**Spin rinse dryer rotor for 150 mm wafers**

**Who and why**
Small chip and sensor fabs rinse and dry wafers by spinning a full cassette in deionised water, then in warm nitrogen. They need the rotor that carries one cassette on the motor hub.

**Targets**
- 150 a year, at most €1,500 each to make.
- Rinse at 500 rpm, dry at 1,800 rpm. Balance grade G2.5 with a full cassette.
- The operator slides the cassette in from the door and has nothing to fasten.
- Wafers stay in their slots at every speed, also upside down. No metal touches them.
- At most 10 kg. One fitter mounts and removes it with hand tools, without a puller.
- Deionised water, nitrogen, acid traces, 20 to 80 °C. Wetted metal Ra 0.8 µm or finer; no pockets that hold water. No water through the rotor into the hub.

**Must fit**
- Bowl opening 290 mm; at most 205 mm from the hub's face toward the door. The shaft lies 10° off level, door end high.
- Hub: recess 45 mm wide and 14 mm deep, slotted for a 6 mm pin. Then a 1:4 taper, 27.75 mm across at 14 mm behind the face, running on to 50 mm. In it a 5/16-18 UNC retainer, 11 mm across, its end 45 mm behind the face.
- Cassette: 143 long, 118.5 high, 160 over the walls, 176 over the top flanges. Two feet centred 97 apart, 110 overall. 415 g, centre of mass 59 above the feet.
- 25 wafers of 27.4 g, centres 84 above the feet.

**Maker**
A mid-sized stainless equipment shop with welding, machining, forming, sheet work and finishing. Foundries, moulders, printers and stockists are within reach.

**Design reasoning**

**Seven millimetres off centre**

I start with the wafers, because they decide where everything else goes. Below some speed they fall out of their slots each time the cassette turns upside down. Above it, spinning must hold them. A wafer centred on the axis gets no such hold, so I set the cassette low. At 500 rpm ω² is 2,742 /s², and gravity across the tilted shaft is 9.81 × cos 10° = 9.7 m/s². An offset of 3.5 mm only breaks even. I take 7 mm, which gives 19 m/s², or about 17 when the wafer's flat shifts its centre of mass by 0.9 mm the wrong way. More offset would hold harder, but each millimetre adds 1,100 g·mm of unbalance.

The cassette's feet therefore run 91 mm below the axis. Below holding speed, something must catch the wafers at the open side. A hinged bar could do it, but a bar of this length pulls about 200 N at 1,800 rpm, all on a latch and pivots in the wet. I prefer two fixed rods that the cassette slides under. In PFA sleeves of 9.7 mm they stand 3.4 mm off the seated wafers. A wafer that drops onto them still has its centre 3.2 mm on the correct side of the axis, so it goes back to its seat as speed rises.

**The cage**

The cassette enters at the door and the hub holds the other end, so the layout is a solid disc at the hub, an open ring at the door, and members between them. Milled from one billet, 280 mm across and 180 long, it would start as 88 kg of 316L. At about €6 a kilo that is over €500, a third of the cost aim, before some 80 kg is cut away. A casting needs tooling that 150 a year must pay for. A bolted cage has seams and threads in the wet. I weld it from plate and stock bar.

Each member has its own task:
- Two bars, 12.7 × 14.3 mm, carry the feet.
- Two rails, 12.7 × 19 mm, sit over the top flanges and leave 1.5 mm of height to spare.
- Two bent rods, 7.94 mm, guide the walls with 0.7 mm a side. Their bends lead the cassette in.
- Two 6 mm high stops on the disc end the travel. The shaft's tilt keeps the cassette against them, so there is no latch.

The depth limit would allow a gap of 182 mm between the plates. I use 160: 6 for the stops, 143 for the cassette and 11 for what is welded to the ring's inner face.

**A counterweight that is also the frame**

The load's unbalance is 25 × 27.4 × 7 + 415 × 32 = 18,100 g·mm, or 640 N at 1,800 rpm. If I balanced the rotor empty, that force would shake every run. So the cage itself must be heavy on the opposite side by the same amount. A block on one plate would correct only one plane. Members that run the full length, as the load does, correct both.

The rails are solid for this reason. A 9.5 mm middle rod, 128 mm out, adds 94 g × 128 = 12,000 g·mm. On the heavy side, eight 11 mm cross holes in each bar take away 15,000 g·mm in all. Holes in the ring and in the disc's back settle the remainder in each plane. The middle rod with its weld reaches 135 mm from the axis, so the plates are 280 mm across, 5 mm a side inside the bowl opening.

The drilled bar is the piece to check. It takes half of the load's 655 N, weight included, and its own pull, which I set at 690 N. With both ends taken as fixed, the end hole sees about 29 MPa from bending in depth and 24 sideways. Shear of 400 N bends the 1.6 mm walls beside the hole by about 47 MPa more. That makes about 100 MPa, against 170 MPa yield for 316L.

**Rods that give up their sleeves**

The sleeves wear, so they must come off through the ring, and the retaining rods need a free front end. A rod held only at the disc would see 200 N × 78 mm / 49 mm³ = about 320 MPa at its root, and yield. A tab on the ring therefore holds each free end in a notch. The rod moves out 0.23 mm through the play and then bears on the tab. Its root stress drops to about 100 MPa. A 0.6 mm ledge in the notch stops the sleeve from sliding out. Pressing rod and sleeve 0.5 mm inward frees it, which takes about 15 N.

**Onto the taper, and off again**

The hub fixes the stem's 1:4 taper. A captive bolt, worked with a hex key from inside the cage, draws it in. I estimate up to 6 kN of pull, still to be tested. In the bolt's 6.4 mm waist that is 187 MPa, too much for 316L, so the bolt is 17-4PH. A pin in the stem enters the hub's slot and backs up the taper's grip. If the pin stands on the hub's face, the rotor is 10.5 mm out and the 9 mm of engaged thread cannot catch.

A 1:4 taper can lock, and I allow 2.5 kN to free it. Instead of a puller, a slotted washer sits in a groove behind the thread. The bolt backs out 4.5 mm until the washer meets the stem, and the remaining 4.5 mm of thread push the rotor off. An acetal nose keeps the washer in its groove and, if the stem goes in more than about 1° askew, touches the hub's taper before the steel does.

Two O-rings on the bolt's head seal in the disc's bore with 22% squeeze. The inner one must stay in that bore over the bolt's travel, which makes the disc 11.5 mm thick. The ring needs only 8.

The head is 16 mm long, so that it ends flush with the disc once the rotor is mounted. A 10 mm head would leave a 6 mm recess that slopes backward and holds water. The outer O-ring sits near the head's end, or the gap round it would be 7 mm deep. It leaves the bore when the bolt backs out, and a lead-in takes it back.

**Making and assembling it**

Plates are laser cut, turned and milled. Bars and rods are stock sections cut to length, two of the rods are then bent, and one rail fits both sides. The stem, bolt and nose are turned, the tabs milled. Pin, O-rings and a shipping net are bought; the sleeves are cut from PFA tube.

1. Press the pin into the stem and weld the stem to the disc.
2. Clamp both plates by their rims round a block the size of the cassette, and weld in the members. The bars and rails set the gap; rods that span it have 0.3 mm of end play.
3. Ream the bore and grind the taper, since welding moves both. Balance with sleeves and a full cassette, then electropolish without them.
4. Push on the sleeves. Insert the bolt with its O-rings, slide in the washer, snap in the nose and check the balance again.

**Against the brief**

- Cost: not costed. Stock sections, shared parts and the absence of moulds or patterns serve it, but the shop must price it at 150 a year against the €1,500 before release.
- Balance G2.5 loaded: missed as drawn, and to be tested on each rotor. The allowance is about 134 g·mm, but the cassette's 0.7 mm of side play shifts up to 1,100 × 0.7 = 770. Equal springs at the two bent rods must press on its walls and centre it well within 134 / 1,100 = 0.12 mm, also against its weight as it turns over, to be tried with real cassettes, cold and at 80 °C. All flats must point as at balancing, since turned right round they change it by 2 × 685 × 0.9 = about 1,230. Whether they stay so while the wafers still drop onto the sleeves is to be tested.
- 1,800 rpm: bars and retaining rods reach about 100 MPa by calculation, against 170 MPa yield; the welds are to be tested.
- Nothing to fasten: met, the cassette slides in as far as its stops and has no latch.
- Wafers held: met by calculation at 500 rpm and above; below that the sleeves catch them. No metal contact: met, as the 152 mm sleeves reach past both ends of the 143 mm cassette.
- Mass: met, about 9 kg against 10. Hand tools and no puller: the jacking force is to be tested.
- Bowl: met, 280 mm in 290. Reach: met, 183 mm of 205.
- Finish, acid traces and temperature range: to be tested.
- Water pockets: missed. Thin gaps remain under each sleeve, round it in its notch and round the bolt's head, and the key socket in that head, 6.5 mm deep, slopes backward. All of these rely on the nitrogen. Would the buyer accept the socket and the thin gaps if tests show that they dry?
- Hub dry: to be tested.

The main trade-off is that the rotor must not be spun empty, when it pulls 640 N. Someone will try, so I allow the rotor only in a dryer with a vibration switch that stops it at 500 rpm, where the pull is still about 49 N; its setting has to be tested. The model that follows doesn't have the springs that centre the cassette yet, and these, the switch's setting and the shop's price hold up its release. One missing wafer leaves 190 g·mm, already over the G2.5 allowance, so short lots need dummy wafers. Renewing the inner O-ring also spoils the nose's barb, so the nose is replaced with it.

design.py (build123d, millimetres) builds the pieces and their assembly, and ends with product, the parts list, where each made piece names the folder of its shop programs. Its other words: bodies: what moves as one, the first standing still; joins: how the copies of a body hold; joints: a tree, each at 0 in the pose drawn; holds_by: the pair that keeps a setting, or hand, or load; loose: taken away before the rest moves; flexible: thin and springy; stops: copies that meet at the end of a range; order: each copy with the way it comes from, and how far; show: about six seconds of the product at work; stands: false if it is held, hung or bolted down; mounted: what a wall, door or bench holds; spins: how it spins; part_of: the larger machine; carries: the load of its use; yearly: how many are made in a year; spec: the ratings, loads, sizes and flows of such a product; aside: pushed off its place meanwhile.

FILE: design.py
from math import cos, radians, sin, tan

from build123d import *


# Plates
ROTOR_D = 280
RING_T = 8
DISC_T = 11.5
GAP = 160
RIM_CHAMFER = 0.8
EDGE, HOLE_EDGE = 0.5, 0.3
KEY_HOLE_D = 12.7  # the bolt's O-rings seal in it
KEY_LEAD_D, KEY_LEAD_ANGLE = 13.5, 20  # lead-in for the O-rings
SEAT_DEPTH = 3  # flat-bottomed seats locate the rods for welding
SEAT_PLAY = 0.3  # end play of the rods that span the gap, so that the bars alone set it
DISC_Z = RING_T + GAP
BACK_Z = DISC_Z + DISC_T

# Ring opening, flush with bars and rails, and the holes round it: x, y, diameter
OPENING_D = 202
OPENING_R = 3.5
FLAT_W = 111  # wider than the two bars, so that all of each guide face is a level way in
LUG_R = 1
LEAD_W, LEAD_ANGLE, LEAD_R = 3, 30, 4.5  # lead-in on the door side of the flat and the lugs
LUG_LEAD_L = 9
RING_HOLES = [(0, -114, 5), (-74.5, -95, 15), (78.5, -88.5, 9), (102.5, -61, 4), (113.5, -36.5, 4)]

# With these holes in the ring and in the back of the disc, the loaded rotor balances in both planes
RING_HOLES += [(-71, 93, 18), (92, 83, 18)]
TRIM_D, TRIM_DEPTH, TRIM_AT, TRIM_ANGLES = 15, 5, 118.5, (-100, -90, -80)

# Cassette guides: its feet ride on the bars, its flanges under the rails. It is 143 long (SEMI E1), and taken as
# 160 wide, 176 over the flanges and 118.5 high, with the wafers' centres 84 above its feet
BAR_W = 12.7
BAR_DEPTH = 14.287
BAR_X, BAR_Y = 42, -91  # inner face, guide face: the wafers lie 7 off the axis, which keeps them seated from 500 rpm
BAR_HOLE_D = 11
BAR_HOLE_PITCH = 19.05
BAR_HOLES = 8
RAIL_DEPTH = 19.05
RAIL_X, RAIL_Y = 83, BAR_Y + 120  # inner face, guide face
WELD_BEVEL = 3  # takes the weld that is dressed flush with the ring's opening
STOP_D, STOP_SEAT_D = 6.35, 6.4
STOP_H = 6
STOP_L = STOP_H + SEAT_DEPTH
STOP_X, STOP_Y = 79, 6

# Rods
ROD_D, ROD_SEAT_D = 7.938, 8
BENT_ROD_AT = 86
BENT_ROD_ANGLES = (190, -10)
BEND_R = 16
FOOT_L = 35
BENT_ROD_H = GAP + SEAT_DEPTH - SEAT_PLAY - ROD_D / 2
MIDDLE_D, MIDDLE_SEAT_D = 9.525, 9.6
MIDDLE_Y = 128
MIDDLE_L = GAP + 2 * SEAT_DEPTH - SEAT_PLAY
RETAINER_AT = 77  # a 150 mm SEMI M1 wafer meets the sleeves 3 before its centre crosses the axis
RETAINER_ANGLES = (117, 63)
RETAINER_LIFT = 3.5  # free end above the ring
RETAINER_L = GAP + SEAT_DEPTH - RETAINER_LIFT
SLEEVE_D, SLEEVE_BORE = 9.7, 8.2  # slides and turns on its rod
SLEEVE_L = 152  # 1 short of the rod's weld, which it reaches at 80 C

# Retainer tab: a foot on the ring, and a raised arm that is notched for the sleeve; lengths from the rod's axis
TAB_W, TAB_H = 19.05, 9.525
TAB_TIP_W = 15
TAB_TAPER_L = 10
TAB_KNEE, TAB_TOE = 21, 35.5
TAB_HEEL = OPENING_D / 2 + EDGE - RETAINER_AT  # on the edge of the opening, so that no wedge holds water
TAB_ANGLE, TAB_HEEL_ANGLE = 20, 30
TAB_TOE_H = TAB_H - (TAB_TOE - TAB_KNEE) * tan(radians(TAB_ANGLE))
TAB_ARM_L = TAB_HEEL - RETAINER_LIFT / tan(radians(TAB_HEEL_ANGLE))
NOTCH_D = SLEEVE_D + 0.2
TAB_HORN = 3.3  # the notch closes past the middle of the sleeve, so that the rod cannot be bent far inward
LEDGE_W, LEDGE_H = 0.6, 1  # the sleeve's end snaps behind it, and is let out by pressing the rod inward

# Drive stem; heights from the back of the disc
STEM_D = 28  # 1:4 taper of the dryer's quick-disconnect hub
STEM_TIP_D = 21
STEM_H = 44.5
STEM_SEAT_D, STEM_SEAT_DEPTH = 44, 1.5  # this joint lies on the dry side of the O-rings
COLLAR_D, COLLAR_H = STEM_SEAT_D - 0.05, 16.5  # carries the pin and keeps the weld off the taper
RELIEF_D, RELIEF_W = 27, 2  # run-out for the grinding wheel, and draw for the hub
BOLT_HOLE_D = 8.3
HEAD_BORE_D = 13
SHOULDER_H = 4.5  # the bolt's head seats here
PIN_D, PIN_L = 6, 16  # enters the slot of the hub, whose face is taken as 3.5 behind the disc
PIN_H = 11  # so that the bolt cannot reach its thread while the pin stands on that face
PIN_HOLE_D, PIN_HOLE_DEPTH = 5.97, 11  # the pin is pressed to the bottom
NOSE_D, NOSE_H = 20, 7  # within the cone of the taper, so that the steel seats first
NOSE_R = 3.8
NOSE_BORE = 11.8  # keeps the jack washer in its groove, and takes the 11 mm end of the shaft's retainer
NOSE_SEAT_D, NOSE_SEAT_DEPTH = 15, 4.3
NECK_D, NECK_L = NOSE_SEAT_D + 0.04, NOSE_SEAT_DEPTH - 0.2
BARB_D, BARB_TIP_D, BARB_AT, BARB_LAND = 15.4, 14.6, 2, 0.5
UNDERCUT_D, LIP_L = BARB_D + 0.1, BARB_AT - 0.15

BOLT_D, BOLT_PITCH = 7.938, 1.411  # 5/16-18 UNC
BOLT_L, THREAD_L = 53, 10
BOLT_CHAMFER = 1
BOLT_TRAVEL = NOSE_SEAT_DEPTH + 0.2  # half of the engaged thread; the other half pushes the stem out
HEAD_D, HEAD_H, HEAD_EDGE = KEY_HOLE_D - 0.2, DISC_T + SHOULDER_H, 0.2  # flush with the disc once seated
SOCKET_AF, SOCKET_DEPTH = 4.8, 5  # 3/16 inch hex key
PILOT_D, PILOT_DEPTH = 4.9, 6.5
ORING_BORE, ORING_CORD = 10, 1.5
GROOVE_D, GROOVE_W, GROOVES_AT = 10.35, 2, (8, HEAD_H - 2.5)  # from the bearing face; the second at the wet end
WASHER_D, WASHER_T, WASHER_SLOT = 11, 1.52, 6.6  # leaves the nose room to close as its barb passes the lip
WAIST_D, WAIST_W = 6.4, 1.7  # groove for the jack washer
BOLT_Z = BACK_Z + SHOULDER_H - BOLT_TRAVEL
WASHER_Z = BACK_Z + STEM_H - NOSE_SEAT_DEPTH
WAIST_TOP = WASHER_Z + WASHER_T - BOLT_Z

# Shipping net
NET_T = 1
NET_STRAND = 0.9
NET_CELLS = 14
NET_ROW = 5
NET_ROWS = 5
NET_TILT, NET_CROWN_TILT = 7, 42

STANDING = (Align.CENTER, Align.CENTER, Align.MIN)
HANGING = (Align.CENTER, Align.CENTER, Align.MAX)
SIDES = (-1, 1)


def polar(radius, angle):
    return radius * cos(radians(angle)), radius * sin(radians(angle))


def taper_r(height):
    """Radius of the stem's taper at a height above the disc."""
    return (STEM_D + (STEM_TIP_D - STEM_D) * (height - COLLAR_H) / (STEM_H - COLLAR_H)) / 2


DISC_SEATS = {
    STOP_SEAT_D: [(side * STOP_X, STOP_Y) for side in SIDES],
    ROD_SEAT_D: [polar(BENT_ROD_AT, a) for a in BENT_ROD_ANGLES] + [polar(RETAINER_AT, a) for a in RETAINER_ANGLES],
    MIDDLE_SEAT_D: [(0, MIDDLE_Y)],
}
TRIM_HOLES = [polar(TRIM_AT, a) for a in TRIM_ANGLES]
LEAD_INS = [(0, BAR_Y - LEAD_W + LEAD_R, FLAT_W)]  # middle and length of each
LEAD_INS += [(side * (RAIL_X + LUG_LEAD_L / 2), RAIL_Y + LEAD_W - LEAD_R, LUG_LEAD_L) for side in SIDES]


def ring_opening():
    """A circle with a flat that runs past both bars, less a lug under each rail."""
    with BuildSketch() as opening:
        Circle(OPENING_D / 2)
        with Locations((0, BAR_Y)):
            Rectangle(FLAT_W + 2 * OPENING_R, -BAR_Y, align=(Align.CENTER, Align.MIN))
            Rectangle(OPENING_D, OPENING_D, align=(Align.CENTER, Align.MAX), mode=Mode.SUBTRACT)
        with Locations([(side * (RAIL_X + OPENING_D / 2), RAIL_Y) for side in SIDES]):
            Rectangle(OPENING_D, OPENING_D, align=(Align.CENTER, Align.MIN), mode=Mode.SUBTRACT)
        corners = opening.vertices().sort_by_distance((0, 0, 0))
        fillet(corners[2:], OPENING_R)
        fillet(opening.vertices().sort_by_distance((0, 0, 0))[:2], LUG_R)
    return opening.sketch


def make_front_ring():
    opening = ring_opening()
    with BuildPart() as ring:
        Cylinder(ROTOR_D / 2, RING_T, align=STANDING)
        chamfer(ring.edges().filter_by(GeomType.CIRCLE), RIM_CHAMFER)
        extrude(opening, RING_T, mode=Mode.SUBTRACT)
        chamfer([e for face in ring.faces().filter_by(Axis.Z) for e in face.inner_wires()[0].edges()], EDGE)
        for x, y, length in LEAD_INS:
            with BuildSketch(), Locations((x, y)):
                SlotCenterToCenter(length, 2 * LEAD_R)
            extrude(amount=RING_T - 1, taper=LEAD_ANGLE, mode=Mode.SUBTRACT)
        for x, y, d in RING_HOLES:
            with Locations(Pos(x, y, RING_T), Pos(x, y, 0) * Rot(X=180)):
                CounterSinkHole(d / 2, d / 2 + HOLE_EDGE, counter_sink_angle=90)
        with Locations((0, MIDDLE_Y, RING_T)):
            Hole(MIDDLE_SEAT_D / 2, SEAT_DEPTH)
    return ring.part


def make_drive_disc():
    with BuildPart() as disc:
        Cylinder(ROTOR_D / 2, DISC_T, align=STANDING)
        chamfer(disc.edges().filter_by(GeomType.CIRCLE), RIM_CHAMFER)
        with Locations((0, 0, DISC_T)):
            CounterBoreHole(KEY_HOLE_D / 2, STEM_SEAT_D / 2, STEM_SEAT_DEPTH)
        with Locations(Rot(X=180)):
            CounterSinkHole(KEY_HOLE_D / 2, KEY_LEAD_D / 2, counter_sink_angle=2 * KEY_LEAD_ANGLE)
        with Locations((0, 0, DISC_T)), Locations(TRIM_HOLES):
            Hole(TRIM_D / 2, TRIM_DEPTH)
        chamfer(disc.edges(Select.LAST).group_by(Axis.Z)[-1], HOLE_EDGE)
        with BuildSketch():
            for d, places in DISC_SEATS.items():
                with Locations(places):
                    Circle(d / 2)
        extrude(amount=SEAT_DEPTH, mode=Mode.SUBTRACT)
    return disc.part


def guide_bar(depth, bevelled):
    """Flat bar, with a weld bevel at the ring end of each face whose middle is listed."""
    with BuildPart() as bar:
        Box(BAR_W, depth, GAP)
        chamfer(bar.edges().filter_by(Axis.Z), EDGE)
        for x, y in bevelled:
            with BuildSketch(Plane((x, y, -GAP / 2), x_dir=(x, y, 0), z_dir=(y, -x, 0))):
                RegularPolygon(WELD_BEVEL, 4)
            extrude(amount=depth, both=True, mode=Mode.SUBTRACT)
    return bar.part


def make_drilled_bar():
    blank = guide_bar(BAR_DEPTH, [(0, BAR_DEPTH / 2)])
    with BuildPart() as bar:
        add(blank)
        with Locations(Plane.YZ), GridLocations(0, BAR_HOLE_PITCH, 1, BAR_HOLES):
            Hole(BAR_HOLE_D / 2)
        chamfer(bar.edges().filter_by(GeomType.CIRCLE), EDGE)
    return bar.part


def make_side_rail():
    return guide_bar(RAIL_DEPTH, [(0, -RAIL_DEPTH / 2), *[(side * BAR_W / 2, 0) for side in SIDES]])


def make_bent_rod():
    with BuildPart() as rod:
        with BuildLine(Plane.XZ):
            FilletPolyline((0, 0), (0, -BENT_ROD_H), (FOOT_L, -BENT_ROD_H), radius=BEND_R)
        with BuildSketch():
            Circle(ROD_D / 2)
        sweep()
    return rod.part


def straight_rod(d, length):
    with BuildPart() as rod:
        Cylinder(d / 2, length, align=STANDING)
        chamfer(rod.edges().filter_by(GeomType.CIRCLE), EDGE)
    return rod.part


def make_middle_rod():
    return straight_rod(MIDDLE_D, MIDDLE_L)


def make_retaining_rod():
    return straight_rod(ROD_D, RETAINER_L)


def make_cassette_stop():
    return straight_rod(STOP_D, STOP_L)


def make_alignment_pin():
    return straight_rod(PIN_D, PIN_L)


def make_sleeve():
    with BuildPart() as sleeve:
        Cylinder(SLEEVE_D / 2, SLEEVE_L, align=STANDING)
        Hole(SLEEVE_BORE / 2)
    return sleeve.part


def make_retainer_tab():
    with BuildPart() as tab:
        with BuildSketch(Plane.XZ):
            Polygon((-TAB_HORN, RETAINER_LIFT), (TAB_ARM_L, RETAINER_LIFT), (TAB_HEEL, 0), (TAB_TOE, 0),
                    (TAB_TOE, TAB_TOE_H), (TAB_KNEE, TAB_H), (-TAB_HORN, TAB_H), align=None)
        extrude(amount=TAB_W / 2, both=True)
        with BuildSketch():
            Polygon((-TAB_HORN, TAB_TIP_W / 2), (TAB_TAPER_L, TAB_W / 2), (-TAB_HORN, TAB_W / 2), align=None)
            mirror(about=Plane.XZ)
        extrude(amount=TAB_H, mode=Mode.SUBTRACT)
        with Locations((0, 0, TAB_H)):
            Hole(NOTCH_D / 2, TAB_H - RETAINER_LIFT - LEDGE_H)
        with Locations(Pos(-LEDGE_W, 0, RETAINER_LIFT) * Rot(X=180)):
            CounterSinkHole(NOTCH_D / 2, NOTCH_D / 2 + EDGE, counter_sink_angle=90)
    return tab.part


def make_drive_stem():
    foot, floor, lip = COLLAR_H + RELIEF_W, STEM_H - NOSE_SEAT_DEPTH, STEM_H - LIP_L
    outside = [(COLLAR_D, -STEM_SEAT_DEPTH), (COLLAR_D, COLLAR_H), (RELIEF_D, COLLAR_H), (RELIEF_D, foot),
               (2 * taper_r(foot), foot), (STEM_TIP_D, STEM_H)]
    inside = [(NOSE_SEAT_D, STEM_H), (NOSE_SEAT_D, lip), (UNDERCUT_D, lip), (UNDERCUT_D, floor), (BOLT_HOLE_D, floor),
              (BOLT_HOLE_D, SHOULDER_H), (HEAD_BORE_D, SHOULDER_H), (HEAD_BORE_D, -STEM_SEAT_DEPTH)]
    with BuildPart() as stem:
        with BuildSketch(Plane.XZ) as half:
            Polygon(*[(d / 2, z) for d, z in outside + inside], align=None)
            chamfer(half.vertices().group_by(Axis.X)[-1], EDGE)
        revolve(axis=Axis.Z)
        with BuildSketch(Plane.XZ.offset(COLLAR_D / 2)), Locations((0, PIN_H)):
            Circle(PIN_HOLE_D / 2)
        extrude(amount=-PIN_HOLE_DEPTH, mode=Mode.SUBTRACT)
    return stem.part


def make_stem_nose():
    outside = [(BARB_TIP_D, -NECK_L), (BARB_D, -BARB_AT - BARB_LAND), (BARB_D, -BARB_AT), (NECK_D, -BARB_AT),
               (NECK_D, 0), (NOSE_D, 0), (NOSE_D, NOSE_H)]
    with BuildPart() as nose:
        with BuildSketch(Plane.XZ) as half:
            Polygon(*[(d / 2, z) for d, z in outside + [(NOSE_BORE, NOSE_H), (NOSE_BORE, -NECK_L)]], align=None)
            fillet(half.vertices().group_by(Axis.Y)[-1].sort_by(Axis.X)[-1], NOSE_R)
        revolve(axis=Axis.Z)
    return nose.part


def make_centre_bolt():
    with BuildPart() as bolt:
        Cylinder(HEAD_D / 2, HEAD_H, align=HANGING)
        chamfer(bolt.edges().filter_by(GeomType.CIRCLE), HEAD_EDGE)
        Cylinder(BOLT_D / 2, BOLT_L, align=STANDING)
        chamfer(bolt.edges().sort_by(Axis.Z)[-1], BOLT_CHAMFER)
        with BuildSketch(Plane.XZ):
            grooves = [(GROOVE_D, GROOVE_W, -at) for at in GROOVES_AT]
            for d, width, z in [*grooves, (WAIST_D, WAIST_W, WAIST_TOP - WAIST_W / 2)]:
                with Locations((d / 2, z)):
                    Rectangle(HEAD_D / 2, width, align=(Align.MIN, Align.CENTER))
        revolve(axis=Axis.Z, mode=Mode.SUBTRACT)
        with BuildSketch(Plane.XY.offset(-HEAD_H)):
            RegularPolygon(SOCKET_AF / 2, 6, major_radius=False)
        extrude(amount=SOCKET_DEPTH, mode=Mode.SUBTRACT)
        with Locations((0, 0, -HEAD_H)):
            Hole(PILOT_D / 2, PILOT_DEPTH)
    return bolt.part


def make_jack_washer():
    """Keeps the bolt captive, so that undoing it pushes the taper out of the hub."""
    with BuildPart() as washer:
        with BuildSketch():
            Circle(WASHER_D / 2)
            SlotCenterPoint((WASHER_D / 2, 0), (0, 0), WASHER_SLOT, mode=Mode.SUBTRACT)
        extrude(amount=WASHER_T)
    return washer.part


def make_o_ring():
    """Unsqueezed; groove and bore take 22% of its cord."""
    with BuildPart() as ring:
        Torus((ORING_BORE + ORING_CORD) / 2, ORING_CORD / 2)
    return ring.part


def make_shipping_net():
    """Diamond mesh, stretched over the taper and drawn in round the nose."""
    skirt, crown_r, crown_z = NET_ROWS * NET_ROW, NOSE_D / 2 - NOSE_R, NOSE_H - NOSE_R
    out, up = polar(NOSE_R, NET_CROWN_TILT)
    rows = [(crown_r + out, crown_z + up, NET_CROWN_TILT, NET_ROW / 2)]  # radius, height, tilt, half length of a cell
    rows += [(taper_r(STEM_H - k * NET_ROW), -k * NET_ROW, NET_TILT, NET_ROW - NET_STRAND) for k in range(NET_ROWS)]
    with BuildPart() as net:
        with BuildSketch(Plane.XZ):
            with BuildLine():
                for t in (0, NET_T):
                    Polyline((taper_r(STEM_H - skirt) + t, -skirt), (STEM_TIP_D / 2 + t, 0), (NOSE_D / 2 + t, crown_z))
                    CenterArc((crown_r, crown_z), NOSE_R + t, 0, 90)
                PolarLine((taper_r(STEM_H - skirt), -skirt), NET_T, 0)
                PolarLine((crown_r, NOSE_H), NET_T, 90)
            make_face()
        revolve(axis=Axis.Z)
        for k, (r, z, tilt, half_l) in enumerate(rows):
            half_w = r * tan(radians(180 / NET_CELLS)) - NET_STRAND / 2
            with BuildSketch(*[Rot(Z=(n + k / 2) * 360 / NET_CELLS) * Pos(r, 0, z) * Rot(Y=90 - tilt) for n in range(NET_CELLS)]):
                Polygon((half_l, 0), (0, half_w), (-half_l, 0), (0, -half_w), align=None)
            extrude(amount=2 * NET_T, both=True, mode=Mode.SUBTRACT)
    return net.part


if __name__ == "__main__":
    bar, rail, stop, bent_rod = make_drilled_bar(), make_side_rail(), make_cassette_stop(), make_bent_rod()
    retaining_rod, sleeve, tab = make_retaining_rod(), make_sleeve(), make_retainer_tab()
    retainers = [Rot(Z=a) * Pos(RETAINER_AT, 0, RING_T + RETAINER_LIFT) for a in RETAINER_ANGLES]
    middle = RING_T + GAP / 2
    assembly = Compound(children=[
        Pos(0, 0, 0) * make_front_ring(),  # Front ring-1
        Pos(0, 0, DISC_Z) * make_drive_disc(),  # Drive disc-1
        *[Pos(s * (BAR_X + BAR_W / 2), BAR_Y - BAR_DEPTH / 2, middle) * bar for s in SIDES],  # Drilled bar
        *[Pos(s * (RAIL_X + BAR_W / 2), RAIL_Y + RAIL_DEPTH / 2, middle) * rail for s in SIDES],  # Side rail
        *[Rot(Z=a) * Pos(BENT_ROD_AT, 0, DISC_Z + SEAT_DEPTH - SEAT_PLAY) * bent_rod for a in BENT_ROD_ANGLES],  # Bent rod
        *[Pos(s * STOP_X, STOP_Y, DISC_Z - STOP_H) * stop for s in SIDES],  # Cassette stop
        Pos(0, MIDDLE_Y, RING_T - SEAT_DEPTH) * make_middle_rod(),  # Middle rod-1
        *[place * retaining_rod for place in retainers],  # Retaining rod
        *[place * Pos(0, 0, LEDGE_H) * sleeve for place in retainers],  # Sleeve
        *[place * Pos(0, 0, -RETAINER_LIFT) * tab for place in retainers],  # Retainer tab
        Pos(0, 0, BACK_Z) * make_drive_stem(),  # Drive stem-1
        Pos(0, 0, BACK_Z + STEM_H) * make_stem_nose(),  # Stem nose-1
        Pos(0, PIN_HOLE_DEPTH - COLLAR_D / 2, BACK_Z + PIN_H) * Rot(X=90) * make_alignment_pin(),  # Alignment pin-1
        Pos(0, 0, BOLT_Z) * make_centre_bolt(),  # Centre bolt-1
        *[Pos(0, 0, BOLT_Z - at) * make_o_ring() for at in GROOVES_AT],  # O-ring
        Pos(0, 0, WASHER_Z) * make_jack_washer(),  # Jack washer-1
        Pos(0, 0, BACK_Z + STEM_H) * make_shipping_net(),  # Shipping net-1
    ])

STEEL, BOLT_STEEL, WASHER_STEEL = "stainless steel 316L", "stainless steel 17-4PH", "stainless spring steel 301"
STEEL_PIECES = ["Front ring", "Drive disc", "Drilled bar", "Side rail", "Bent rod", "Cassette stop", "Middle rod",
                "Retaining rod", "Retainer tab", "Drive stem"]
UP, DOWN = [0, 0, 1], [0, 0, -1]


def pair(*names):
    return [f"{name}-{n}" for name in names for n in (1, 2)]


TIES = pair("Drilled bar", "Side rail", "Bent rod") + ["Middle rod-1"]
CAGE = ["Front ring-1", "Drive disc-1", "Drive stem-1", "Alignment pin-1", *TIES,
        *pair("Cassette stop", "Retaining rod", "Sleeve", "Retainer tab")]

product = {
    "name": "Spin rinse dryer rotor",
    "yearly": 150,
    "part_of": "spin rinse dryer",
    "stands": False,  # it works hung by its stem from the motor hub, and only stands on its ring in store
    "mounted": ["Drive stem-1"],
    "pieces": {
        **{name: {"folder": name.lower().replace(" ", "_"), "material": STEEL, "finish": "electropolished stainless steel"}
           for name in STEEL_PIECES},
        "Centre bolt": {"folder": "centre_bolt", "material": BOLT_STEEL, "finish": "stainless steel", "threads": [
            {"male": True, "d": BOLT_D, "pitch": BOLT_PITCH, "from": [0, 0, BOLT_L], "to": [0, 0, BOLT_L - THREAD_L]}]},
        "Jack washer": {"folder": "jack_washer", "material": WASHER_STEEL, "finish": "stainless steel"},
        "Sleeve": {"folder": "sleeve", "material": "PFA", "finish": "#a2a4b6 plastic"},
        "Stem nose": {"folder": "stem_nose", "material": "acetal (POM)", "finish": "white plastic"},
        "Alignment pin": {"bought": f"ISO2338 {PIN_D}x{PIN_L}", "material": "stainless steel 316", "finish": "stainless steel"},
        "O-ring": {"bought": f"ORING {ORING_BORE}x{ORING_CORD}", "material": "rubber FKM"},
        "Shipping net": {"bought": "protective sleeve net for shafts of 15 to 30", "material": "LDPE",
                         "finish": "#2fae55 plastic", "grams": 1, "flexible": True},
    },
    "bodies": {
        "rotor": ["Front ring-1", "Drive disc-1"],
        "bolt": ["Centre bolt-1", *pair("O-ring")],
        "washer": ["Jack washer-1"],
        "net": ["Shipping net-1"],
    },
    "joins": [
        # TIG with 316L filler, all round, fillets of 2.5. At the ring's opening the bevels of bars and
        # rails are filled and dressed flush. The stem is welded round its collar only. Beads are not drawn
        *[[copy, "Drive disc-1", "weld"] for copy in ["Drive stem-1", *TIES, *pair("Cassette stop", "Retaining rod")]],
        *[[copy, "Front ring-1", "weld"] for copy in TIES + pair("Retainer tab")],
        # A worn sleeve is given a quarter turn, or drawn out through the ring
        *[[sleeve, tab, "snap"] for sleeve, tab in zip(pair("Sleeve"), pair("Retainer tab"))],
        ["Alignment pin-1", "Drive stem-1", "press"],
        ["Stem nose-1", "Drive stem-1", "snap"],
    ],
    "joints": [
        # The last 9 of the bolt are screwed into the motor shaft until the head seats, then 15 degrees more
        {"name": "bolt", "type": "turn-slide", "on": "rotor", "moves": "bolt", "at": [0, 0, BOLT_Z], "axis": UP,
         "range": [0, BOLT_TRAVEL], "holds_by": ["O-ring-1", "Drive disc-1"]},
        {"name": "washer", "type": "hinge", "on": "bolt", "moves": "washer", "at": [0, 0, WASHER_Z], "axis": UP},
        {"name": "net", "type": "slide", "on": "rotor", "moves": "net", "at": [0, 0, BACK_Z + STEM_H], "axis": UP,
         "range": [0, 90], "loose": True},
    ],
    "spins": {"axis": UP, "at": [0, 0, 0]},  # driven on the dryer's bearings, its axis 10 degrees above level
    "stops": [{"joint": "bolt.slide", "at": BOLT_TRAVEL, "between": ["Centre bolt-1", "Drive stem-1"]},
              {"joint": "bolt.slide", "at": 0, "between": ["Jack washer-1", "Drive stem-1"]}],
    "order": [
        {"group": "bolt", "steps": [{"put": ["Centre bolt-1"]}, {"put": pair("O-ring"), "from": DOWN, "travel": 20}]},
        {"group": "stem", "steps": [{"put": ["Drive stem-1"]}, {"put": ["Alignment pin-1"], "from": [0, -1, 0], "travel": 20}]},
        {"put": ["Drive disc-1"]},
        {"put": ["@stem"], "from": UP, "travel": 20},
        # All welds of the cage are made in a fixture. It clamps both rims on one axis within 0.1, the bars, rails and
        # bent rods against a block that stands for the cassette, and the free ends of the retaining rods in bushes
        {"put": pair("Cassette stop", "Retaining rod"), "from": DOWN, "travel": 20},
        {"put": TIES, "from": DOWN, "travel": 20},
        {"put": ["Front ring-1"], "from": DOWN, "travel": 60},
        *[{"put": [tab], "from": [*polar(1, a), 0], "travel": 70} for tab, a in zip(pair("Retainer tab"), RETAINER_ANGLES)],
        # The cage is reamed, ground, balanced with its sleeves and a loaded cassette in it, and polished without them
        {"put": pair("Sleeve"), "from": DOWN, "travel": 180},
        {"put": ["@bolt"], "from": DOWN, "travel": 240},
        # With the cage let down on the bolt's head, the groove for the washer stands clear of the stem's tip
        {"put": ["Jack washer-1"], "from": [-1, 0, 0], "travel": 20, "aside": {copy: [0, 0, -BOLT_TRAVEL] for copy in CAGE}},
        {"put": ["Stem nose-1"], "from": UP, "travel": 20},
        # The finished rotor is spun with the loaded cassette, and its balance checked again
        {"put": ["Shipping net-1"], "from": UP, "travel": 50},
    ],
    "show": [
        {"move": {"net": 90}, "seconds": 1},
        {"move": {"bolt.slide": BOLT_TRAVEL, "bolt.turn": round(360 * BOLT_TRAVEL / BOLT_PITCH)}, "seconds": 2},
        {"move": {"spin": 1080}, "seconds": 3.5, "steady": True},
    ],
    # The cage is the counterweight of its load and is not spun empty: 25 wafers of 27.4 g, 7 off the axis toward the
    # bars, and a cassette of 415 g, 32 off it. This is their pull at 1800 rpm, with their weight
    "carries": [{"on": pair("Drilled bar"), "newtons": 655, "way": [0, -1, 0]}],
    "spec": {
        "size": [ROTOR_D, ROTOR_D, None], "grams": 9000, "wafer": 150, "rpm": 1800, "range_c": [20, 80],
        "meets": ["deionised water", "nitrogen"],
        "wetted": ["Front ring-1", "Drive disc-1", "Drive stem-1", "Centre bolt-1", *pair("O-ring"), *TIES,
                   *pair("Cassette stop", "Retaining rod", "Sleeve", "Retainer tab")],
        # The pull of each member's own mass at 1800 rpm, rounded up
        "loads": [{"on": "Drilled bar-2", "newtons": 690, "way": [BAR_X, BAR_Y, 0]},
                  {"on": "Side rail-2", "newtons": 1080, "way": [RAIL_X, RAIL_Y, 0]},
                  {"on": "Middle rod-1", "newtons": 430, "way": [0, 1, 0]},
                  {"on": "Bent rod-2", "newtons": 235, "way": [*polar(1, BENT_ROD_ANGLES[1]), 0]},
                  {"on": "Retaining rod-2", "newtons": 200, "way": [*polar(1, RETAINER_ANGLES[1]), 0]}],
        "mates": [["Centre bolt-1", "5/16-18"], ["Drive stem-1", "hub taper 1:4"], ["Drilled bar-1", "cassette 150"]],
    },
}
